**Background**

Theatre-goers in the upper rows want to see faces on the stage, and want something handsome to hold. We plan a pair of luxury opera glasses: a hand-held, low-power viewer for both eyes that goes into an evening bag. The maker is a small precision turning and milling shop with hand fitters.

**Goals**

- Upright image, magnified at least 2.5 times.
- A view at least 1.5 m wide at 20 m.
- Sharp from 3 m to the farthest seat, for users up to 5 dioptres short- or long-sighted without spectacles.
- One finger focuses both eyes together. Going from far to 3 m takes at most 35 mm of finger travel and 4 N.
- Focus stays put under a 2 N push on the eyecups.
- Firm stops at both ends of travel; nothing can be wound out.
- The look of hand-laid mother-of-pearl with bright trim.

**Constraints**

- 1,500 pairs a year.
- At most 115 mm wide, 46 mm deep and 62 mm high when closed, and 210 g.
- Adult eyes average 63 mm apart.
- It stands on a table on its large ends without the glass touching.
- It survives 50 N on one eyecup, downwards or sideways, and 30 N at the focus control against either stop.
- Dry indoor use; -10 to 45 °C in a bag.
- The shop has no natural shell, and the volume pays only for simple tooling.

---

**Short enough for an evening bag**

The 62 mm closed height settles the optics. A telescope with a convex eye lens is as long as the sum of its focal lengths: 75 + 25 = 100 mm at three times. It also needs prisms or more lenses to turn the image upright. A concave eye lens gives an upright image in the difference, 75 - 25 = 50 mm. I choose the second, with a 75 mm cemented doublet and a -25 mm biconcave lens, both bought. Magnification is 75/25 = 3.

In this type the objective bounds the view. Seen through the eye lens, a 30 mm objective looks 10 mm wide and 16.7 mm ahead. For a pupil 15 mm behind the lens that is 10/31.7 = 0.32 rad, or 0.105 rad on the stage. A 20 mm objective would show only 1.4 m at 20 m. A 19 mm stop at the inner end of each draw tube trims the blurred margin. It looks 8.3 mm wide and 14 mm ahead, so the view is 8.3/29/3 = 0.095 rad, or 1.9 m.

**A rigid frame for two parallel telescopes**

A hinge would suit every pair of eyes, but it would cross the place where the focus drive must stand. I use three flat bridges with the axes fixed 60 mm apart. An average eye then sits 1.5 mm off axis, behind an eye lens 12 mm clear. The barrels are 41.2 mm across at the foot, which leaves 18.8 mm between them for the focus column.

The bridges are 3 mm aluminium. Each is clamped between screwed parts: cells and barrel shells below, collars and shells in the middle, draw tubes and eyepieces on top. Pilots with 0.03 mm of play centre the cells, collars and eyepieces, so the threads need not.

**How far, how fast**

Focusing at 3 m needs 75²/2,925 = 1.9 mm more lens spacing. Five dioptres of long sight add 25 - 1000/45 = 2.8 mm; the same short sight takes away 1000/35 - 25 = 3.6 mm. The need is 4.7 mm out and 3.6 mm in from the far setting. I give 12 mm, about 6 mm each way.

A wheel of 22.8 mm diameter turns a brass tube, and a keyed steel rod in it lifts the top bridge with both eyepieces. With a 1 mm lead, 3 m would take 136 mm of rim travel. A 5 mm lead takes 1.9/5 x 71.6 = 27 mm. The thread is square with two starts, 7.6 mm across on the rod.

So steep a thread does not hold itself: its angle is 13 degrees, while friction of 0.15 holds only 8.5. The hold must come from elsewhere.

**Felt holds the focus and guides the tubes**

Close metal guides on both draw tubes would fight the rod, since pilots, bores and threads can put a tube an estimated 0.08 mm off centre. The collars therefore clear the tubes by 0.15 mm all round, and a felt liner in each, 1 mm thick and squeezed 0.07 mm, does the guiding. The rod in its bush is the only rigid guide. I estimate 15 to 18 N of drag in all. With friction of 0.15, the wheel then needs (18 x 3.4 x 0.40 + 18 x 0.15 x 6.1)/11.4 = 3.6 N.

**Stops inside the column**

The tube hangs in the middle bridge between its own top end and the bush's flange, with 0.03 mm of end play each way. The bridge's bearing is chamfered so that the fillet under that flange cannot use up the play. The lower end turns on a shoulder screw with 0.4 mm of float, which takes up the scatter in sheet thickness.

Inward, the rod lands on a foot screwed into the tube; outward, its thread meets the bush. Both end forces close within the column. The torque leaves through the keyed rod, the top bridge and the draw tubes: 0.35 Nm/60 mm = 6 N on each tube. At 30 N on the rim, 0.35 Nm gives at most 2π x 0.35/0.005 = 440 N. The smaller contact is at the bush's end, where the rod's two ribs cover 5.6 mm²: 79 MPa. At the inner stop only 3 mm of thread is engaged, with 15 MPa of shear.

**A hand on one eyecup**

50 N acts 30 mm from the rod, which is 1.5 Nm. It bends the 303 stainless rod at about 80 MPa at its tapped top, and the top bridge at 1.4 Nm/12.4 mm³ = 113 MPa at the edge of the rod's pocket. An M3 screw at 0.8 Nm clamps with 0.8/(0.2 x 0.003) = 1,330 N. That presses the rod's 16 mm² seat at about 83 MPa, and a load centred on the cup relieves its edge by as much; the 0.2 is a guess. At the cup's outer edge the bending stresses rise by half, to about 120 and 170 MPa, against yields near 240 MPa.

**Pearl without shell**

Pearlescent acrylic replaces shell. One-piece sleeves would show no seams and look moulded, so each barrel has nine staves, each eyecup nine segments and the wheel eight. With two face rings that makes 46 pieces. Seams are 0.1 mm, filled with cream flexible epoxy. Over 30 K a stave moves 26 x 30 x 47e-6 = 0.04 mm against the aluminium.

The bridges clamp metal, never pearl: the shells stand 0.5 mm deep in recesses of the lower bridge, and the staves stop 0.1 mm short of it. Gates are hidden at the staves' heels and on pads behind the eyecup segments, with 0.6 mm of room for what is left after nipping.

**Making 1,500 a year**

- Bridges are laser-cut, then bored in one set-up, crowned at the edge and polished. They share one stock thickness and have outlines of tangent arcs.
- Shells, cells, collars, draw tubes and eyepieces are turned from 6061-T6. Seats and threads that must align are cut in one chucking.
- Focus tube, bush, foot and lens rings are free-cutting brass. The tube is open at both ends so that the threading tool runs through.
- The rod is turned with its thread, then milled for its flats and tapped. The two screws are turned; the number is too small for heading.
- Staves and segments are moulded, then buffed in place. Face rings are turned.
- Liners are die-cut from stock felt.

**Putting it together**

1. Cement the pearl to shells, eyepieces and hub. Fit the lenses and their rings, and glue in the liners.
2. Set the collars in the middle bridge. Screw the foot into the focus tube, grease the thread and wind in the rod.
3. Bring the column up under the middle bridge and screw in the bush from above. Screw on the barrels.
4. Push in the draw tubes, lay on the top bridge and screw in the eyepieces. A key through each open barrel holds its draw tube, so everything tightens in line with its guides. Fit the top screw.
5. Add the lower bridge, cells and pivot screw.

Bush, foot and both screws are thread-locked, because bearing drag and the stops can unscrew them.

**Check against the brief**

- Magnification: met, 3 times, upright.
- View: met by calculation for each eye, 1.9 m at 20 m. Average eyes share only 1.9 - 2 x 1.5/29/3 x 20 = 1.2 m. If the buyer wants 1.5 m for both at once, the axes must go further apart; 63 mm would do.
- Focus range: met by calculation, 6 mm each way against 4.7 and 3.6 mm.
- Finger travel: met, 27 mm.
- Finger force: to be tested; 3.6 N estimated.
- Hold under 2 N: to be tested; the estimated drag is at least 15 N.
- Stops: met by calculation at both ends, 79 MPa on the smaller contact, where even soft C360 brass yields at about 125 MPa.
- Size: met, 101.8 x 41.8 x 55.3 mm closed; 67.3 mm high wound out.
- Mass: estimated at 176 to 184 g; to be weighed.
- Eye spacing: the average eye is 1.5 mm off axis, with the loss of shared view above. Eyes 70 mm apart sit 5 mm off axis; their views shift 1.1 m each way and no longer overlap. The buyer has yet to say which spacings must be served.
- Standing: met, glass 1.5 mm clear of the table.
- 50 N down: open. Centred on a cup, it brings the rod's seat to the point of opening; at the cup's outer edge, about 45 mm from the rod, the seat starts to open. Keeping it shut there takes some 2,000 N of clamp, so before release the top screw must be of stronger steel and done up harder, and then tested.
- 50 N sideways: to be tested. A tube closes its 0.15 mm gap and bears on the collar.
- Temperature: movement fits the seams; the bond is to be tested.
- Look: seams and polished trim are provided; to be judged on a finished pair.
- Volume and tooling: not shown. Laying 44 x 1,500 = 66,000 pieces a year must be timed, and the three moulds priced.

I accept some weak spots. The draw tubes have 0.3 mm of play in metal and rely on felt, whose groove must be cut to suit each lot. Reversing the wheel loses (0.06 + 0.04)/5 of a turn, about 7 degrees. There is no separate setting for unequal eyes, and no seal: the felt only wipes off dust.

design.py (build123d, millimetres) builds the pieces and their assembly, and ends with product, the parts list, where each made piece names the folder of its shop programs. Its other words: bodies: what moves as one, the first standing still; joins: how the copies of a body hold; joints: a tree, each at 0 in the pose drawn; holds_by: the pair that keeps a setting, or hand, or load; stops: copies that meet at the end of a range; couples: gears, screws, belts and cables; order: each copy with the way it comes from, and how far; show: about six seconds of the product at work; in_place: wound, tied or threaded where it sits; yearly: how many are made in a year; spec: the ratings, loads, sizes and flows of such a product.

FILE: design.py
"""Galilean opera glasses, clad in pearl, with a centre focusing wheel."""
from collections import namedtuple
from math import atan, cos, pi, sin, sqrt, tan

from build123d import *


# A profile is a list of (radius, height). A third number reaches the point by an arc, clockwise if positive.
Rim = namedtuple("Rim", "radius bottom top")  # a knurled band

# Frame
SPACING = 60
SIDES = (-SPACING / 2, SPACING / 2)
PLATE = 3
CROWN_R = 3  # edges of the bridges and eyecups
CELL_H = 4.2
BARREL_H = 26.5
DRAWN = 8.5  # between the middle and top bridges
Z_BARREL = CELL_H + PLATE
Z_MIDDLE = Z_BARREL + BARREL_H
Z_COLLAR = Z_MIDDLE + PLATE
Z_TOP = Z_COLLAR + DRAWN
Z_EYEPIECE = Z_TOP + PLATE

# Bridges: radius of the rings, then of the centre boss and the hollows beside it
LOWER_PLAN = (20.6, 0, 20)
MIDDLE_PLAN = (14.7, 8.5, 10)
TOP_PLAN = (12.2, 6.5, 20)

# Fits and threads
PLAY = 0.06  # off the shaft of a running fit
PILOT, PILOT_PLAY, PILOT_L = 0.5, 0.03, 1.4  # a bridge's bore over its thread, and the pilot that centres in it
END_PLAY = PLAY / 2  # of the focus column in the middle bridge, each way
FLOAT = 0.4  # end room that takes up the scatter of the sheet's thickness
GLUE = 0.1  # bond line of cream-tinted flexible epoxy
SEAM = 0.1  # between pieces of pearl and at the staves' ends: filled by the cement, and buffed flush
GATE_ROOM = 0.6  # over a hidden gate of the pearl, for its vestige
EDGE = 0.3  # broken edges and thread starts
DEBURR = 0.2  # mouths of bores, rims of lenses
FINE = 0.5  # pitch of the metric fine threads
CELL_M, RING_M, COLLAR_M, EYEPIECE_M, SLEEVE_M, COLUMN_M = 36, 33, 25, 20, 15, 8.5
ENGAGED = 3  # length of a spigot in its thread
THREADED = ENGAGED + FINE
RELIEF = 1.1  # width of a thread's relief or run-out
TOP_M, TOP_PITCH, TOP_HOLE = 3, 0.5, 3.4  # ISO M3 and its clearance hole
PIVOT_M, PIVOT_PITCH, PIVOT_MOUTH = 2.5, 0.45, 2.9  # ISO M2.5
KNURL_PITCH, KNURL_DEPTH, BULGE = 0.5, 0.2, 0.2  # milled rims, and the rounding of the beaded ones
KEY_W, KEY_DEPTH = 1.6, 0.8  # slots for a key in the lens rings and draw tubes


def back(profile):
    """The profile walked the other way."""
    arcs = [(), *[tuple(-r for r in point[2:]) for point in profile[:0:-1]]]
    return [(*point[:2], *arc) for point, arc in zip(profile[::-1], arcs)]


def core(thread, pitch=FINE):
    """Radius of the bore that takes a thread."""
    return (thread - pitch) / 2


def spigot(thread, root, tip):
    """Profile of a threaded spigot from its root to its chamfered tip."""
    return [(thread / 2, root), (thread / 2, tip - EDGE if tip > root else tip + EDGE), (thread / 2 - EDGE, tip)]


def relieved(thread, root, tip):
    """The same, with a relief at the root."""
    neck, end = thread / 2 - EDGE, root + RELIEF if tip > root else root - RELIEF
    return [(neck, root), (neck, end), *spigot(thread, end, tip)]


def piloted(thread, root, tip):
    """The same, with a pilot at the root that centres it in a bridge."""
    way = 1 if tip > root else -1
    end = root + way * PILOT_L
    return [*band((thread + PILOT - PILOT_PLAY) / 2, root, end), *spigot(thread, end + way * EDGE, tip)]


def socket(thread, mouth, end):
    """Profile of a fine inside thread from its mouth to the plain bore behind it."""
    return [(thread / 2, mouth), (thread / 2, end), (core(thread), end)]


def band(radius, bottom, top):
    """Profile of a straight rim or bore."""
    return [(radius, bottom), (radius, top)]


def bead(radius, start, end):
    """Profile of a rounded rim."""
    arc = ((end - start)**2 / 4 + BULGE**2) / (2 * BULGE) * (-1 if end > start else 1)
    return [(radius - BULGE, start), (radius, (start + end) / 2, arc), (radius - BULGE, end, arc)]


# Barrel: two arcs, upright at both ends
BARREL_R, NECK_R, BELLY = 20.6, 14.6, 24
SWEEP = 2 * atan((BARREL_R - NECK_R) / BARREL_H)
THROAT = BARREL_H / sin(SWEEP) - BELLY
STAVES, STAVE_TURN = 9, (-79, -65)  # the first stave of the left and right barrel
PEARL, SHELL = 1.1, 1  # stave with its bond line, and the wall under it
HEEL = 0.5  # a stave thickens by so much toward its lower end, where it is gated
RECESS_R, RECESS = 19.9, GATE_ROOM - SEAM  # in the lower bridge: seats the shell and clears the staves' gates


def bell(depth):
    """The barrel's profile from bottom to top, so deep under the face of the pearl."""
    belly = BELLY - depth
    return [(BARREL_R - depth, 0), (BARREL_R - BELLY + belly * cos(SWEEP), belly * sin(SWEEP), -belly),
            (NECK_R - depth, BARREL_H, THROAT + depth)]


def seat(depth, bottom):
    """The same from a given height, but upright behind the stave's heel."""
    belly = BELLY - depth
    return [*band(BARREL_R - depth - HEEL, bottom, sqrt(belly**2 - (belly - HEEL)**2)), *bell(depth)[1:]]


# Objective, f = +75, and eye lens, f = -25: 3 x; an optical works grinds and edges them to these sizes
# The objective is a BK7 crown, 8 thick, cemented on R33.9 to an SF5 flint, 1.7 thick
OBJECTIVE_D, OBJECTIVE_EDGE, OBJECTIVE_CLEAR, OBJECTIVE_FACES = 32.4, 6, 30, (46.5, 96)
EYE_D, EYE_EDGE, EYE_CLEAR, EYE_FACES = 14.4, 3.2, 12, (-26, -26)
Z_OBJECTIVE, LIP = 4, 0.7
Z_RING = Z_OBJECTIVE + OBJECTIVE_EDGE
RING_H, SLEEVE_H, SLEEVE_BORE = 3, 7, 12.5

# Objective cell, from the floor
CELL_RIM = Rim(20.9, 2.9, CELL_H)
CELL_FOOT_R, CELL_NECK_R = 19.2, 19.7
CELL_MOUTH_R, CELL_NOSE_R = 18, 17.4  # the nose reaches into the barrel and takes the lens ring
CELL_TIP, CELL_TOP = Z_BARREL + ENGAGED, Z_RING + RING_H
CELL_FOOT = [(CELL_FOOT_R - EDGE, 0), (CELL_FOOT_R, EDGE), (CELL_NECK_R, CELL_RIM.bottom - EDGE), *bead(*CELL_RIM)]
CELL_SPIGOT = [*piloted(CELL_M, CELL_H, CELL_TIP), *band(CELL_NOSE_R, CELL_TIP, CELL_TOP)]
RING_THREAD = (CELL_TOP, Z_RING - FINE)
CELL_SEAT = [(core(RING_M), Z_OBJECTIVE), (OBJECTIVE_CLEAR / 2, Z_OBJECTIVE)]
CELL_MOUTH = [(OBJECTIVE_CLEAR / 2, Z_OBJECTIVE - LIP), (CELL_MOUTH_R, 0)]

# Bore of the barrel shell: a plain mouth before the cell's thread, then from the cell's nose to the collar's thread
SHELL_MOUTH = band((CELL_M + PILOT) / 2, -RECESS, 0)
NECK_THREAD = BARREL_H - THREADED - RELIEF
SHELL_BORE = [(core(CELL_M), CELL_TOP - Z_BARREL), bell(PEARL + SHELL)[1], (COLLAR_M / 2, NECK_THREAD, THROAT)]

# Draw tube, from the underside of the top bridge
DRAW_D, DRAW_BAND_D, DRAW_BAND_H = 22, 22.3, 1.2
DRAW_L, STOP_D, STOP_H = 22.5, 19, 1
TAPER, TAPER_L = 0.5, 1.5  # leads it into the felt
DRAW_R = DRAW_D / 2
DRAW_OUTSIDE = [(DRAW_R - TAPER, -DRAW_L), (DRAW_R, TAPER_L - DRAW_L), (DRAW_R, -DRAW_BAND_H),
                (DRAW_BAND_D / 2, DEBURR - DRAW_BAND_H), (DRAW_BAND_D / 2, 0)]
DRAW_STOP = [(core(EYEPIECE_M), STOP_H - DRAW_L), (STOP_D / 2, STOP_H - DRAW_L), (STOP_D / 2, -DRAW_L)]

# Guide collar, from the top of the middle bridge; the draw tube rides on the felt alone, clear of both lips of its groove
COLLAR_RIM = Rim(14.3, 0, 0.9)
COLLAR_H, COLLAR_TOP_R, DOME_ARC = 2.7, 12.1, 1.3
DOME_R, DOME_Z, SKIRT_ARC = 13.2, 1.7, 2
FELT, FELT_SQUEEZE = 1, 0.07  # for about 15 N of drag in all; the groove is cut to suit each lot of felt
FELT_W, FELT_SEAT, FELT_GAP, LIP_GAP = 3, -1, 4, 0.15  # the felt's gap in degrees, the lips' on each side
FELT_R, LIP_R = DRAW_R + FELT - FELT_SQUEEZE, DRAW_R + LIP_GAP
COLLAR_END = -PLATE - ENGAGED
COLLAR_SPIGOT = piloted(COLLAR_M, 0, COLLAR_END)
COLLAR_DOME = [*band(*COLLAR_RIM), (DOME_R, DOME_Z, SKIRT_ARC), (COLLAR_TOP_R, COLLAR_H, -DOME_ARC)]
COLLAR_MOUTH = [(LIP_R + DEBURR, COLLAR_H), (LIP_R, COLLAR_H - DEBURR)]
COLLAR_GROOVE = [(LIP_R, FELT_SEAT + FELT_W), *band(FELT_R, FELT_SEAT + FELT_W, FELT_SEAT), (LIP_R, FELT_SEAT)]
COLLAR_TAIL = [(LIP_R, COLLAR_END + DEBURR), (LIP_R + DEBURR, COLLAR_END)]

# Eyepiece, from the top of the top bridge
NECK_RIM, CUP_RIM = Rim(11.7, 0, 1.2), Rim(13.9, 4, 5.4)
WAIST_R, WAIST_Z, FLARE_R, FLARE_ARC = 11.2, 2.1, 13, 3
CUP_R, CUP_H, CUP_SEGMENTS, CUP_TURN = 15.6, 5, 9, (-88, -62)
CUP_CORE_R = 12.5
PAD_X, PAD_W, PAD_H = 11.8, 5, 1.5  # the gate pad on a segment's back
PAD_GROOVE_R, PAD_GROOVE = PAD_X - GATE_ROOM, (CUP_RIM.top, CUP_RIM.top + 2)  # round the core, for the pads
FACE_D, FACE_BORE, FACE_H = 27.7, 18, 1
CUP_Z = CUP_RIM.top + GLUE + CUP_H / 2
EYEPIECE_H, EYEPIECE_END = CUP_Z + CUP_H / 2, -PLATE - ENGAGED
REGISTER_R, REGISTER_TOP = FACE_BORE / 2 - GLUE, EYEPIECE_H + LIP  # centres the face ring
DISH, EYEPIECE_BORE, EYEPIECE_STEP = 1.2, 17, 1
EYE_SEAT = EYEPIECE_H - DISH - LIP
EYEPIECE_SPIGOT = piloted(EYEPIECE_M, 0, EYEPIECE_END)
EYEPIECE_WAIST = [*bead(*NECK_RIM), (WAIST_R, WAIST_Z), (FLARE_R, CUP_RIM.bottom, FLARE_ARC), *band(*CUP_RIM)]
EYEPIECE_CORE = [*band(CUP_CORE_R, CUP_RIM.top, EYEPIECE_H), *band(REGISTER_R, EYEPIECE_H, REGISTER_TOP)]
EYEPIECE_DISH = [(REGISTER_R - EDGE, REGISTER_TOP), (EYE_CLEAR / 2, EYEPIECE_H - DISH)]
EYEPIECE_MOUTH = band(EYEPIECE_BORE / 2, EYEPIECE_END, EYEPIECE_STEP)
SLEEVE_THREAD = (EYEPIECE_STEP, EYE_SEAT - EYE_EDGE + FINE)
EYEPIECE_SEAT = [(core(SLEEVE_M), EYE_SEAT), (EYE_CLEAR / 2, EYE_SEAT)]

# Focus screw: a two-start square thread, greased
ROD_D = 6
ROD_R = (ROD_D - PLAY) / 2
LEAD, STARTS, GROOVE_W, THREAD_D, THREAD_L = 5, 2, 1.3, 7.6, 5
STROKE, EXTENDED = 12, 4.5  # the whole travel, and how far out it stands
THREAD_PLAY, FLANK_PLAY = 0.1, 0.04  # on diameter, and along the axis
ROD_GROOVE_W = LEAD / STARTS - GROOVE_W + FLANK_PLAY

# Foot, from the lower end of the focus tube
FOOT_RIM = Rim(5.7, -1.3, 0)
FOOT_H, FOOT_NECK_R = 2.1, 2.3
Z_TUBE = Z_BARREL + FLOAT + FOOT_H
FOOT_BASE = [(FOOT_NECK_R, -FOOT_H), (FOOT_NECK_R, FOOT_RIM.bottom), *bead(*FOOT_RIM)]
FOOT_SPIGOT = relieved(COLUMN_M, 0, THREADED)

# Focus tube, from its lower end, with the wheel's hub
TUBE_D = 10.3
SPOT_D, SPOT = 11, 0.3  # spot face under the middle bridge, which sets the end play
TUBE_L = Z_MIDDLE + SPOT - END_PLAY - Z_TUBE
WHEEL_Z, WHEEL_R, WHEEL_W, WHEEL_CROWN_R = 16.5, 11.4, 5.6, 5
WHEEL_SEGMENTS, WHEEL_TURN = 8, -56
FLUTES, FLUTE_STEP, FLUTE_D, FLUTE_DEPTH = 6, 6.5, 1.2, 0.35
HUB_R = 8.4
FLANGE_R, FLANGE_W = 9.4, 0.8
COVE_R, COVE_W, COVE_ARC = 5.4, 1.3, 8
BEAD_R, BEAD_W = 5.8, 1.3
FLANGE_Z = WHEEL_W / 2 + GLUE
BEAD_Z = FLANGE_Z + FLANGE_W + COVE_W
FLANGE_RIMS = [Rim(FLANGE_R, z, z + FLANGE_W) for z in (WHEEL_Z - FLANGE_Z - FLANGE_W, WHEEL_Z + FLANGE_Z)]
BEAD_RIMS = [Rim(BEAD_R, z, z + BEAD_W) for z in (WHEEL_Z - BEAD_Z - BEAD_W, WHEEL_Z + BEAD_Z)]
TUBE_SOCKET = THREADED + 2 * FINE
TUBE_RECESS = TUBE_SOCKET + 2 * FINE


def hub_side(way):
    """Profile from the tube's lower (-1) or upper (1) end over bead and cove to the flange."""
    neck, flange = WHEEL_Z + way * BEAD_Z, WHEEL_Z + way * FLANGE_Z
    return [*band(TUBE_D / 2, TUBE_L * (way > 0), neck + way * BEAD_W), *bead(BEAD_R, neck + way * BEAD_W, neck),
            (COVE_R, neck - way * EDGE), (FLANGE_R, flange + way * FLANGE_W, -way * COVE_ARC), (FLANGE_R, flange)]


def tube_socket(way):
    """Profile of the threaded socket in the same end."""
    end = TUBE_L * (way > 0)
    return [*socket(COLUMN_M, end, end - way * TUBE_SOCKET), (core(COLUMN_M), end - way * TUBE_RECESS),
            ((ROD_D + THREAD_PLAY) / 2, end - way * TUBE_RECESS)]


# Focus rod, from its lower end; its whole top seats in a pocket under the top bridge, keyed by two flats
FLATS, POCKET, POCKET_R = 4.8, 1.2, 1.1
FLATS_H = POCKET + DEBURR
Z_ROD = Z_TUBE + THREADED + EXTENDED
ROD_L = Z_TOP + POCKET - Z_ROD
TUBE_GROOVE = (Z_ROD - Z_TUBE + LEAD / STARTS / 2) % LEAD - LEAD  # lies on the rod's rib
ROD_TAPPED, ROD_DRILLED = 6, 8
ROD_OUTSIDE = [*back(spigot(THREAD_D, THREAD_L, 0)), (ROD_R, THREAD_L), (ROD_R, ROD_L)]

# Bush, from the top of the middle bridge; its end is the outer stop
BUSH_RIM = Rim(7.4, 0, 1.3)
BUSH_R, BUSH_H, BUSH_ROUND, BUSH_COVE_Z = 6, 3.5, 0.5, 2.3
BUSH_DISH_R, BUSH_DISH = 4.8, 0.4
JOURNAL_D, JOURNAL_L = 9.5, PLATE - SPOT + 2 * END_PLAY
Z_BUSH = Z_COLLAR + END_PLAY
BUSH_END = Z_ROD - EXTENDED + STROKE + THREAD_L - Z_BUSH
BUSH_SPIGOT = [((JOURNAL_D - PLAY) / 2, 0), ((JOURNAL_D - PLAY) / 2, -JOURNAL_L),
               *relieved(COLUMN_M, -JOURNAL_L, BUSH_END)]
BUSH_CAP = [*bead(*BUSH_RIM), (BUSH_R, BUSH_COVE_Z, SKIRT_ARC), (BUSH_R, BUSH_H - BUSH_ROUND),
            (BUSH_R - BUSH_ROUND, BUSH_H, -BUSH_ROUND)]
BUSH_BORE = [(BUSH_DISH_R, BUSH_H), (BUSH_DISH_R - BUSH_DISH, BUSH_H - BUSH_DISH),
             (ROD_D / 2, BUSH_H - BUSH_DISH), (ROD_D / 2, BUSH_END + EDGE), (ROD_D / 2 + EDGE, BUSH_END)]

# Screws, from the face under the head; the top screw is done up to 0.8 Nm
HEAD_D, HEAD_H, RIDGE_STEP, RIDGE_DEPTH, RIDGE_ROOT = 5.6, 2.2, 0.75, 0.35, 0.15
TOP_SCREW_L, TOP_SLOT, PIVOT_SLOT = 6.5, 0.8, 0.6  # the slots are as deep as wide
PIVOT_HEAD_D, PIVOT_HEAD_H, PIVOT_D, PIVOT_THREAD = 5.5, 1.2, 3.5, 5
PIVOT_SINK_D, PIVOT_SINK = 6, PIVOT_HEAD_H + FLOAT
PIVOT_L = PLATE - PIVOT_SINK + 2 * FLOAT
TOP_HEAD = [(HEAD_D / 2 - DEBURR, 0), (HEAD_D / 2, DEBURR), (HEAD_D / 2, HEAD_H - DEBURR), (HEAD_D / 2 - DEBURR, HEAD_H)]
TOP_SHANK = spigot(TOP_M, 0, -TOP_SCREW_L)
PIVOT_HEAD = [(PIVOT_HEAD_D / 2, 0), (PIVOT_HEAD_D / 2, PIVOT_HEAD_H)]
PIVOT_SHANK = [((PIVOT_D - PLAY) / 2, 0), ((PIVOT_D - PLAY) / 2, -PIVOT_L),
               *relieved(PIVOT_M, -PIVOT_L, -PIVOT_L - PIVOT_THREAD)]


def section(profile):
    """The closed profile as a sketch to revolve."""
    with BuildSketch(Plane.XZ) as sketch:
        with BuildLine():
            for start, end in zip(profile, [*profile[1:], profile[0]]):
                if len(end) == 3:
                    RadiusArc(start[:2], end[:2], end[2])
                elif start[:2] != end:
                    Line(start[:2], end)
        make_face()
    return sketch.sketch


def knurl(radius, bottom, top):
    """The grooves of a milled rim."""
    with BuildPart() as grooves:
        with BuildSketch(Plane.XY.offset(bottom - KNURL_DEPTH)):
            with PolarLocations(radius, round(2 * pi * radius / KNURL_PITCH)):
                RegularPolygon(KNURL_DEPTH, 4)
        extrude(amount=top - bottom + 2 * KNURL_DEPTH)
    return grooves.part


def sector(profile, count):
    """One of so many pieces of pearl round a ring, centred on +x, less the seams."""
    with BuildPart() as piece:
        revolve(section(profile).rotate(Axis.Z, -180 / count), Axis.Z, 360 / count)
        for way in (-1, 1):
            seam = Plane((0, 0, 0), z_dir=(sin(pi / count), way * cos(pi / count), 0))
            split(bisect_by=seam.offset(SEAM / 2))
    return piece.part


def crown(radius, height, arc):
    """An upright face that bulges to the radius at half its height."""
    edge = radius - arc + sqrt(arc**2 - height**2 / 4)
    return [(edge, -height / 2), (edge, height / 2, -arc)]


def helical(radius, lead, starts, depth, widths, start, turns):
    """Right-hand grooves, from the radius to a depth further out; the first has its middle at height start on +x."""
    with BuildPart() as turn:
        with BuildLine() as path:
            Helix(lead, lead, radius)
        inner, outer = widths[0] / 2, widths[1] / 2
        add(section([(radius, -inner), (radius + depth, -outer), (radius + depth, outer), (radius, inner)]))
        sweep(path=path.line, is_frenet=True)
    return [Pos(Z=start + k * lead / starts) * turn.part for k in range(turns * starts)]


def square_thread(inner, outer, width, start, turns):
    return helical(inner, LEAD, STARTS, outer - inner, (width, width), start, turns)


def bridge_plan(ring, boss, hollow):
    """A quarter of a bridge's outline, as tangent arcs from the right end to the middle of the back."""
    end, reach = Vector(SPACING / 2, 0), ring + hollow
    x = (end.X**2 + (boss + hollow)**2 - reach**2) / SPACING if boss else 0
    centre = Vector(x, sqrt(reach**2 - (end.X - x)**2))
    on_ring, on_boss = end + (centre - end) * (ring / reach), centre * (1 - hollow / centre.length)
    quarter = [(end.X + ring, 0), (on_ring.X, on_ring.Y, -ring), (on_boss.X, on_boss.Y, hollow)]
    if boss:
        quarter.append((0, boss, -boss))
    return quarter


def bridge(plan, thread):
    """A plate with a crowned edge and the bores of the two telescopes."""
    quarter = bridge_plan(*plan)
    with BuildPart() as plate:
        with BuildSketch() as outline:
            with BuildLine():
                for start, end in zip(quarter, quarter[1:]):
                    RadiusArc(start[:2], end[:2], end[2])
                mirror(about=Plane.YZ)
                mirror(about=Plane.XZ)
            make_face()
        extrude(amount=PLATE / 2, both=True)
        tip = quarter[0][0]
        waste = section([(tip + 1, -PLATE / 2), *crown(tip, PLATE, CROWN_R), (tip + 1, PLATE / 2)])
        sweep(waste, outline.wire(), is_frenet=True, mode=Mode.SUBTRACT)
        with GridLocations(SPACING, 0, 2, 1):
            Hole((thread + PILOT) / 2)
        chamfer(plate.edges(Select.LAST).filter_by(GeomType.CIRCLE), DEBURR)
    return plate.part


def make_lower_bridge():
    with BuildPart() as part:
        add(bridge(LOWER_PLAN, CELL_M))
        with Locations(Plane.XY.offset(-PLATE / 2).reverse()):
            CounterBoreHole(PIVOT_D / 2, PIVOT_SINK_D / 2, PIVOT_SINK)
        with Locations(*pair(PLATE / 2)):
            Hole(RECESS_R, RECESS)
    return part.part


def make_middle_bridge():
    with BuildPart() as part:
        add(bridge(MIDDLE_PLAN, COLLAR_M))
        with Locations(Plane.XY.offset(-PLATE / 2).reverse()):
            CounterBoreHole(JOURNAL_D / 2, SPOT_D / 2, SPOT)
        with Locations((0, 0, PLATE / 2)):  # the mouth clears the fillet under the bush's flange
            CounterSinkHole(JOURNAL_D / 2, JOURNAL_D / 2 + DEBURR, counter_sink_angle=90)
    return part.part


def make_top_bridge():
    with BuildPart() as part:
        add(bridge(TOP_PLAN, EYEPIECE_M))
        with BuildSketch(Plane.XY.offset(-PLATE / 2)):
            RectangleRounded(ROD_D, FLATS, POCKET_R)
        extrude(amount=POCKET, mode=Mode.SUBTRACT)
        Hole(TOP_HOLE / 2)
    return part.part


def make_shell():
    with BuildPart() as part:
        inside = [*SHELL_MOUTH, *socket(CELL_M, 0, THREADED), *SHELL_BORE, (COLLAR_M / 2, BARREL_H)]
        revolve(section([*seat(PEARL, -RECESS), *back(inside)]), Axis.Z)
    return part.part


def make_stave():
    """Shorter than its shell, so that the bridges clamp metal and not pearl."""
    with BuildPart() as part:
        add(sector([*bell(0), *back(seat(PEARL - GLUE, 0))], STAVES))
        split(bisect_by=Plane.XY.offset(SEAM))
        split(bisect_by=Plane.XY.offset(BARREL_H - SEAM), keep=Keep.BOTTOM)
    return part.part


def make_cell():
    with BuildPart() as part:
        revolve(section([*CELL_FOOT, *CELL_SPIGOT, *socket(RING_M, *RING_THREAD), *CELL_SEAT, *CELL_MOUTH]), Axis.Z)
        add(knurl(*CELL_RIM), mode=Mode.SUBTRACT)
    return part.part

def lens(diameter, edge, clear, faces):
    """A lens with flat seating rims; a positive radius is convex."""
    with BuildPart() as part:
        rise = [r - r * sqrt(1 - (clear / 2 / r)**2) for r in faces]
        revolve(section([(0, -rise[0]), (clear / 2, 0, -faces[0]), (diameter / 2, 0), (diameter / 2, edge),
                         (clear / 2, edge), (0, edge + rise[1], -faces[1])]), Axis.Z)
        chamfer(part.edges().filter_by(GeomType.CIRCLE).filter_by(lambda e: abs(e.radius - diameter / 2) < 0.01), DEBURR)
    return part.part


def make_objective():
    return lens(OBJECTIVE_D, OBJECTIVE_EDGE, OBJECTIVE_CLEAR, OBJECTIVE_FACES)


def make_eye_lens():
    return lens(EYE_D, EYE_EDGE, EYE_CLEAR, EYE_FACES)


def lens_ring(thread, bore, height):
    """A threaded ring that bears on its lens at z = 0 and has two slots at the other end."""
    with BuildPart() as part:
        Cylinder(thread / 2, height, align=(Align.CENTER, Align.CENTER, Align.MIN))
        chamfer(part.edges().filter_by(GeomType.CIRCLE).sort_by(Axis.Z)[0], EDGE)
        Hole(bore / 2)
        with Locations((0, 0, height)):
            Box(2 * thread, KEY_W, 2 * KEY_DEPTH, mode=Mode.SUBTRACT)
    return part.part


def make_objective_ring():
    return lens_ring(RING_M, OBJECTIVE_CLEAR, RING_H)


def make_lens_sleeve():
    return lens_ring(SLEEVE_M, SLEEVE_BORE, SLEEVE_H)


def make_collar():
    with BuildPart() as part:
        revolve(section([*back(COLLAR_SPIGOT), *COLLAR_DOME, *COLLAR_MOUTH, *COLLAR_GROOVE, *COLLAR_TAIL]), Axis.Z)
        add(knurl(*COLLAR_RIM), mode=Mode.SUBTRACT)
    return part.part


def make_liner():
    with BuildPart() as part:
        revolve(section([(FELT_R - FELT, 0), (FELT_R, 0), (FELT_R, FELT_W), (FELT_R - FELT, FELT_W)]), Axis.Z, 360 - FELT_GAP)
    return part.part


def make_draw_tube():
    with BuildPart() as part:
        revolve(section([*DRAW_OUTSIDE, *socket(EYEPIECE_M, 0, -THREADED), *DRAW_STOP]), Axis.Z)
        with Locations((0, 0, -DRAW_L)):
            Box(2 * DRAW_D, KEY_W, 2 * KEY_DEPTH, mode=Mode.SUBTRACT)
    return part.part


def make_eyepiece():
    with BuildPart() as part:
        inside = [*EYEPIECE_MOUTH, *socket(SLEEVE_M, *SLEEVE_THREAD), *EYEPIECE_SEAT]
        revolve(section([*back(EYEPIECE_SPIGOT), *EYEPIECE_WAIST, *EYEPIECE_CORE, *EYEPIECE_DISH, *back(inside)]), Axis.Z)
        revolve(section([*band(CUP_CORE_R, *PAD_GROOVE), *back(band(PAD_GROOVE_R, *PAD_GROOVE))]), Axis.Z, mode=Mode.SUBTRACT)
        for rim in NECK_RIM, CUP_RIM:
            add(knurl(*rim), mode=Mode.SUBTRACT)
    return part.part


def make_cup_segment():
    with BuildPart() as part:
        inside = CUP_CORE_R + GLUE
        add(sector([(inside, -CUP_H / 2), *crown(CUP_R, CUP_H, CROWN_R), (inside, CUP_H / 2)], CUP_SEGMENTS))
        with Locations((PAD_X, 0, -CUP_H / 2)):
            Box(inside + GLUE - PAD_X, PAD_W, PAD_H, align=(Align.MIN, Align.CENTER, Align.MIN))
    return part.part


def make_face_ring():
    with BuildPart() as part:
        Cylinder(FACE_D / 2, FACE_H, align=(Align.CENTER, Align.CENTER, Align.MIN))
        Hole(FACE_BORE / 2)
        chamfer(part.edges().group_by(Axis.Z)[-1], EDGE)
    return part.part


def make_focus_tube():
    with BuildPart() as part:
        channel = [(HUB_R, WHEEL_Z - FLANGE_Z), (HUB_R, WHEEL_Z + FLANGE_Z)]
        revolve(section([*hub_side(-1), *channel, *back(hub_side(1)), *tube_socket(1), *back(tube_socket(-1))]), Axis.Z)
        for groove in square_thread(ROD_D / 2 - EDGE, (THREAD_D + THREAD_PLAY) / 2, GROOVE_W, TUBE_GROOVE, 5):
            add(groove, mode=Mode.SUBTRACT)
        for rim in FLANGE_RIMS + BEAD_RIMS:
            add(knurl(*rim), mode=Mode.SUBTRACT)
    return part.part


def make_wheel_segment():
    with BuildPart() as part:
        inside = HUB_R + GLUE
        add(sector([(inside, -WHEEL_W / 2), *crown(WHEEL_R, WHEEL_W, WHEEL_CROWN_R), (inside, WHEEL_W / 2)], WHEEL_SEGMENTS))
        with PolarLocations(WHEEL_R - FLUTE_DEPTH + FLUTE_D / 2, FLUTES, -FLUTE_STEP * (FLUTES - 1) / 2, FLUTE_STEP * FLUTES):
            Cylinder(FLUTE_D / 2, WHEEL_W, mode=Mode.SUBTRACT)
    return part.part


def make_focus_rod():
    with BuildPart() as part:
        revolve(section([(0, 0), *ROD_OUTSIDE, (0, ROD_L)]), Axis.Z)
        for groove in square_thread(ROD_D / 2, THREAD_D / 2 + EDGE, ROD_GROOVE_W, -LEAD, 3):
            add(groove, mode=Mode.SUBTRACT)
        with BuildSketch(Plane.XY.offset(ROD_L)):
            Circle(ROD_D)
            Rectangle(2 * ROD_D, FLATS - PLAY, mode=Mode.SUBTRACT)
        extrude(amount=-FLATS_H, mode=Mode.SUBTRACT)
        with Locations((0, 0, ROD_L)):
            CounterSinkHole(TOP_M / 2, TOP_HOLE / 2, ROD_TAPPED, 90)
            Hole(core(TOP_M, TOP_PITCH), ROD_DRILLED)
    return part.part


def make_bush():
    with BuildPart() as part:
        revolve(section([*back(BUSH_SPIGOT), *BUSH_CAP, *BUSH_BORE]), Axis.Z)
        add(knurl(*BUSH_RIM), mode=Mode.SUBTRACT)
    return part.part


def make_foot():
    with BuildPart() as part:
        revolve(section([(0, -FOOT_H), *FOOT_BASE, *FOOT_SPIGOT, (0, THREADED)]), Axis.Z)
        with Locations((0, 0, THREADED)):
            CounterSinkHole(PIVOT_M / 2, PIVOT_MOUTH / 2, counter_sink_angle=90)
        add(knurl(*FOOT_RIM), mode=Mode.SUBTRACT)
    return part.part


def screw(shank, head, slot):
    """A turned screw with a slotted head."""
    with BuildPart() as part:
        top = head[-1][1]
        revolve(section([(0, shank[-1][1]), *back(shank), *head, (0, top)]), Axis.Z)
        with Locations((0, 0, top)):
            Box(2 * HEAD_D, slot, 2 * slot, mode=Mode.SUBTRACT)
    return part.part


def make_top_screw():
    with BuildPart() as part:
        add(screw(TOP_SHANK, TOP_HEAD, TOP_SLOT))
        widths = RIDGE_ROOT, RIDGE_ROOT + 2 * (RIDGE_DEPTH + 0.1) * tan(pi / 6)
        for groove in helical(HEAD_D / 2 - RIDGE_DEPTH, RIDGE_STEP, 1, RIDGE_DEPTH + 0.1, widths, -RIDGE_STEP, 5):
            add(groove, mode=Mode.SUBTRACT)
    return part.part


def make_pivot_screw():
    return screw(PIVOT_SHANK, PIVOT_HEAD, PIVOT_SLOT)


def pair(z):
    """A place on each optical axis."""
    return [Pos(x, 0, z) for x in SIDES]


def rings(z, count, turns):
    """The places of the pearl round both axes."""
    return [place * Rot(Z=turn + k * 360 / count) for place, turn in zip(pair(z), turns) for k in range(count)]


if __name__ == "__main__":
    shell, stave, cell, collar, liner = make_shell(), make_stave(), make_cell(), make_collar(), make_liner()
    objective, objective_ring, eye_lens, lens_sleeve = make_objective(), make_objective_ring(), make_eye_lens(), make_lens_sleeve()
    draw_tube, eyepiece, face_ring = make_draw_tube(), make_eyepiece(), make_face_ring()
    cup_segment, wheel_segment = make_cup_segment(), make_wheel_segment()
    assembly = Compound(children=[
        Pos(Z=CELL_H + PLATE / 2) * make_lower_bridge(),  # Lower bridge-1
        Pos(Z=Z_MIDDLE + PLATE / 2) * make_middle_bridge(),  # Middle bridge-1
        *[place * shell for place in pair(Z_BARREL)],  # Barrel shell
        *[place * stave for place in rings(Z_BARREL, STAVES, STAVE_TURN)],  # Stave
        *[place * cell for place in pair(0)],  # Objective cell
        *[place * objective for place in pair(Z_OBJECTIVE)],  # Objective
        *[place * objective_ring for place in pair(Z_RING)],  # Objective ring
        *[place * collar for place in pair(Z_COLLAR)],  # Guide collar
        *[place * liner for place in pair(Z_COLLAR + FELT_SEAT)],  # Felt liner
        Pos(Z=Z_TUBE) * make_focus_tube(),  # Focus tube-1
        *[Pos(Z=Z_TUBE + WHEEL_Z) * place * wheel_segment for place in PolarLocations(0, WHEEL_SEGMENTS, WHEEL_TURN)],  # Wheel segment
        Pos(Z=Z_TUBE) * make_foot(),  # Foot-1
        Pos(Z=Z_BUSH) * make_bush(),  # Bush-1
        Pos(Z=Z_BARREL + FLOAT - PIVOT_L) * Rot(X=180) * make_pivot_screw(),  # Pivot screw-1
        Pos(Z=Z_ROD) * make_focus_rod(),  # Focus rod-1
        Pos(Z=Z_TOP + PLATE / 2) * make_top_bridge(),  # Top bridge-1
        Pos(Z=Z_EYEPIECE) * make_top_screw(),  # Top screw-1
        *[place * draw_tube for place in pair(Z_TOP)],  # Draw tube
        *[place * eyepiece for place in pair(Z_EYEPIECE)],  # Eyepiece
        *[place * eye_lens for place in pair(Z_EYEPIECE + EYE_SEAT - EYE_EDGE)],  # Eye lens
        *[place * Rot(X=180) * lens_sleeve for place in pair(Z_EYEPIECE + EYE_SEAT - EYE_EDGE)],  # Lens sleeve
        *[place * cup_segment for place in rings(Z_EYEPIECE + CUP_Z, CUP_SEGMENTS, CUP_TURN)],  # Eyecup segment
        *[place * face_ring for place in pair(Z_EYEPIECE + EYEPIECE_H + GLUE)],  # Face ring
    ])


def copies(name, count=2, first=0):
    return [f"{name}-{first + k + 1}" for k in range(count)]


def made(folder, material, finish, *threads, **more):
    """A made piece; each thread is (male, diameter, from, to) along its axis."""
    listed = [{"male": male, "d": d, "pitch": {TOP_M: TOP_PITCH, PIVOT_M: PIVOT_PITCH}.get(d, FINE), "from": [0, 0, a], "to": [0, 0, b]}
              for male, d, a, b in threads]
    return {"folder": folder, "material": material, "finish": finish, **({"threads": listed} if listed else {}), **more}


def clad(name, count, first, turn):
    """Steps that lay a ring of pearl on, each piece from straight outside."""
    angles = [(turn + k * 360 / count) * pi / 180 for k in range(count)]
    return [{"put": [copy], "from": [cos(a), sin(a), 0], "travel": 10} for copy, a in zip(copies(name, count, first), angles)]


def put(names, way, travel, **more):
    return {"put": names, "from": [0, 0, way], "travel": travel, **more}


ALUMINIUM, BRASS, STEEL = "aluminium 6061-T6", "brass C360", "free-cutting steel 11SMnPb30"
NACRE = "acrylic"
BRIGHT, PEARL_WHITE, BLACK = "polished aluminium", "#ebe6d6 plastic", "black paint"
UP, DOWN = 1, -1
TURN_IN, TURN_OUT = -EXTENDED / LEAD * 360, (STROKE - EXTENDED) / LEAD * 360

product = {
    "name": "Pearl-clad opera glasses",
    "yearly": 1500,
    "pieces": {
        "Lower bridge": made("lower_bridge", ALUMINIUM, BRIGHT),
        "Middle bridge": made("middle_bridge", ALUMINIUM, BRIGHT),
        "Top bridge": made("top_bridge", ALUMINIUM, BRIGHT),
        "Barrel shell": made("barrel_shell", ALUMINIUM, "black anodised aluminium",
                             (False, CELL_M, 0, THREADED), (False, COLLAR_M, BARREL_H, NECK_THREAD)),
        "Stave": made("stave", NACRE, PEARL_WHITE),
        "Objective cell": made("objective_cell", ALUMINIUM, BRIGHT,
                               (True, CELL_M, CELL_TIP, CELL_TIP - THREADED), (False, RING_M, *RING_THREAD)),
        "Objective": {"bought": "achromatic doublet lens 32.4 mm, f 75", "material": "glass", "finish": "clear", "grams": 19},
        "Objective ring": made("objective_ring", BRASS, "blackened brass", (True, RING_M, 0, RING_H)),
        "Guide collar": made("guide_collar", ALUMINIUM, BRIGHT, (True, COLLAR_M, COLLAR_END, COLLAR_END + THREADED)),
        "Felt liner": made("felt_liner", "felt", "black felt"),
        "Focus tube": made("focus_tube", BRASS, "nickel",
                           (False, COLUMN_M, 0, TUBE_SOCKET), (False, COLUMN_M, TUBE_L, TUBE_L - TUBE_SOCKET)),
        "Wheel segment": made("wheel_segment", NACRE, PEARL_WHITE),
        "Foot": made("foot", BRASS, "#66655a oxidised brass",
                     (True, COLUMN_M, THREADED, RELIEF), (False, PIVOT_M, -FOOT_H, THREADED)),
        "Bush": made("bush", BRASS, "nickel", (True, COLUMN_M, BUSH_END, -JOURNAL_L - RELIEF)),
        "Pivot screw": made("pivot_screw", STEEL, "blackened steel", (True, PIVOT_M, -PIVOT_L - PIVOT_THREAD, -PIVOT_L - RELIEF)),
        "Focus rod": made("focus_rod", "stainless steel 303", "stainless steel", (False, TOP_M, ROD_L, ROD_L - ROD_TAPPED)),
        "Top screw": made("top_screw", STEEL, "blackened steel", (True, TOP_M, -TOP_SCREW_L, -RELIEF)),
        "Draw tube": made("draw_tube", ALUMINIUM, BRIGHT, (False, EYEPIECE_M, 0, -THREADED), inside=BLACK),
        "Eyepiece": made("eyepiece", ALUMINIUM, BRIGHT,
                         (True, EYEPIECE_M, EYEPIECE_END, EYEPIECE_END + THREADED), (False, SLEEVE_M, *SLEEVE_THREAD)),
        "Eye lens": {"bought": "biconcave lens 14.4 mm, f -25", "material": "glass", "finish": "clear", "grams": 1.1},
        "Lens sleeve": made("lens_sleeve", BRASS, "blackened brass", (True, SLEEVE_M, 0, SLEEVE_H)),
        "Eyecup segment": made("eyecup_segment", NACRE, PEARL_WHITE),
        "Face ring": made("face_ring", NACRE, PEARL_WHITE),
    },
    "bodies": {
        "frame": ["Lower bridge-1"],
        "column": ["Focus tube-1", "Foot-1", "Bush-1", "Pivot screw-1", *copies("Wheel segment", WHEEL_SEGMENTS)],
        "eyepieces": ["Top bridge-1", "Focus rod-1", "Top screw-1", *copies("Draw tube"), *copies("Eyepiece"), *copies("Eye lens"),
                      *copies("Lens sleeve"), *copies("Face ring"), *copies("Eyecup segment", 2 * CUP_SEGMENTS)],
    },
    "joins": [
        *[[copy, f"Barrel shell-{k // STAVES + 1}", "glue"] for k, copy in enumerate(copies("Stave", 2 * STAVES))],
        *[[copy, f"Eyepiece-{k // CUP_SEGMENTS + 1}", "glue"] for k, copy in enumerate(copies("Eyecup segment", 2 * CUP_SEGMENTS))],
        *[[copy, "Focus tube-1", "glue"] for copy in copies("Wheel segment", WHEEL_SEGMENTS)],
        *[[f"Face ring-{n}", f"Eyepiece-{n}", "glue"] for n in (1, 2)],
        *[[f"Felt liner-{n}", f"Guide collar-{n}", "glue"] for n in (1, 2)],
        # Thread-locking compound: the journals and both end stops drag in the direction that unscrews
        ["Bush-1", "Focus tube-1", "glue"], ["Foot-1", "Focus tube-1", "glue"],
        ["Pivot screw-1", "Foot-1", "glue"], ["Top screw-1", "Focus rod-1", "glue"],
    ],
    "joints": [
        {"name": "wheel", "type": "hinge", "on": "frame", "moves": "column", "at": [0, 0, Z_TUBE + WHEEL_Z], "axis": [0, 0, -1],
         "range": [TURN_IN, TURN_OUT],
         "holds_by": ["Felt liner-1", "Draw tube-1"]},  # both liners hold it, through the focus thread
        {"name": "draw", "type": "slide", "on": "frame", "moves": "eyepieces", "at": [0, 0, Z_COLLAR], "axis": [0, 0, 1],
         "range": [-EXTENDED, STROKE - EXTENDED], "holds_by": ["Felt liner-1", "Draw tube-1"]},  # and the second pair alike
    ],
    "couples": [{"follows": "draw", "drive": "wheel", "ratio": LEAD / 360, "starts": STARTS, "between": ["Focus rod-1", "Focus tube-1"]}],
    "stops": [{"joint": "wheel", "at": TURN_IN, "between": ["Focus rod-1", "Foot-1"]},
              {"joint": "wheel", "at": TURN_OUT, "between": ["Focus rod-1", "Bush-1"]}],

    "order": [
        *[{"group": f"barrel {n + 1}", "steps": [
            {"put": [f"Barrel shell-{n + 1}"]}, *clad("Stave", STAVES, n * STAVES, STAVE_TURN[n])]} for n in (0, 1)],
        *[{"group": f"cell {n}", "steps": [
            {"put": [f"Objective cell-{n}"]}, put([f"Objective-{n}"], UP, 15), put([f"Objective ring-{n}"], UP, 10)]} for n in (1, 2)],
        *[{"group": f"collar {n}", "steps": [  # the strip of felt is curled into its groove
            {"put": [f"Guide collar-{n}"]}, {"put": [f"Felt liner-{n}"], "in_place": "wound"}]} for n in (1, 2)],
        *[{"group": f"eyepiece {n + 1}", "steps": [
            {"put": [f"Eyepiece-{n + 1}"]}, *clad("Eyecup segment", CUP_SEGMENTS, n * CUP_SEGMENTS, CUP_TURN[n]), put([f"Face ring-{n + 1}"], UP, 10),
            put([f"Eye lens-{n + 1}"], DOWN, 20), put([f"Lens sleeve-{n + 1}"], DOWN, 20)]} for n in (0, 1)],
        {"group": "column", "steps": [
            {"put": ["Focus tube-1"]}, *clad("Wheel segment", WHEEL_SEGMENTS, 0, WHEEL_TURN), put(["Foot-1"], DOWN, 10),
            put(["Focus rod-1"], UP, 20, lead=LEAD, at=[0, 0, Z_ROD])]},
        {"put": ["Middle bridge-1"]},
        put(["@collar 1"], UP, 15), put(["@collar 2"], UP, 15), put(["@column"], DOWN, 20), put(["Bush-1"], UP, 25),
        put(["@barrel 1"], DOWN, 30), put(["@barrel 2"], DOWN, 30),
        # The head is tightened while it stands in its guides; a key through the open barrel holds each draw tube
        put(["Draw tube-1"], UP, 25), put(["Draw tube-2"], UP, 25), put(["Top bridge-1"], UP, 10),
        put(["@eyepiece 1"], UP, 15), put(["@eyepiece 2"], UP, 15), put(["Top screw-1"], UP, 10),
        put(["Lower bridge-1"], DOWN, 10), put(["@cell 1"], DOWN, 15), put(["@cell 2"], DOWN, 15), put(["Pivot screw-1"], DOWN, 15),
    ],
    "show": [{"move": {"wheel": TURN_OUT}, "seconds": 2}, {"move": {"wheel": TURN_IN}, "seconds": 2.5}, {"move": {"wheel": 0}, "seconds": 1.5}],
    "spec": {"size": [102, 42, 60], "grams": 176,
             "work": [{"drive": "wheel", "by": "finger", "out": "draw", "travel": STROKE, "newtons": 2}],
             "loads": [{"joint": "wheel", "newton_metres": 0.35},  # 30 N at the rim, against a stop
                       {"on": "Eyepiece-1", "newtons": 50, "way": [0, 0, -1]},  # a hand on one eyecup
                       {"on": "Eyepiece-1", "newtons": 50, "way": [0, 1, 0]}]},
}
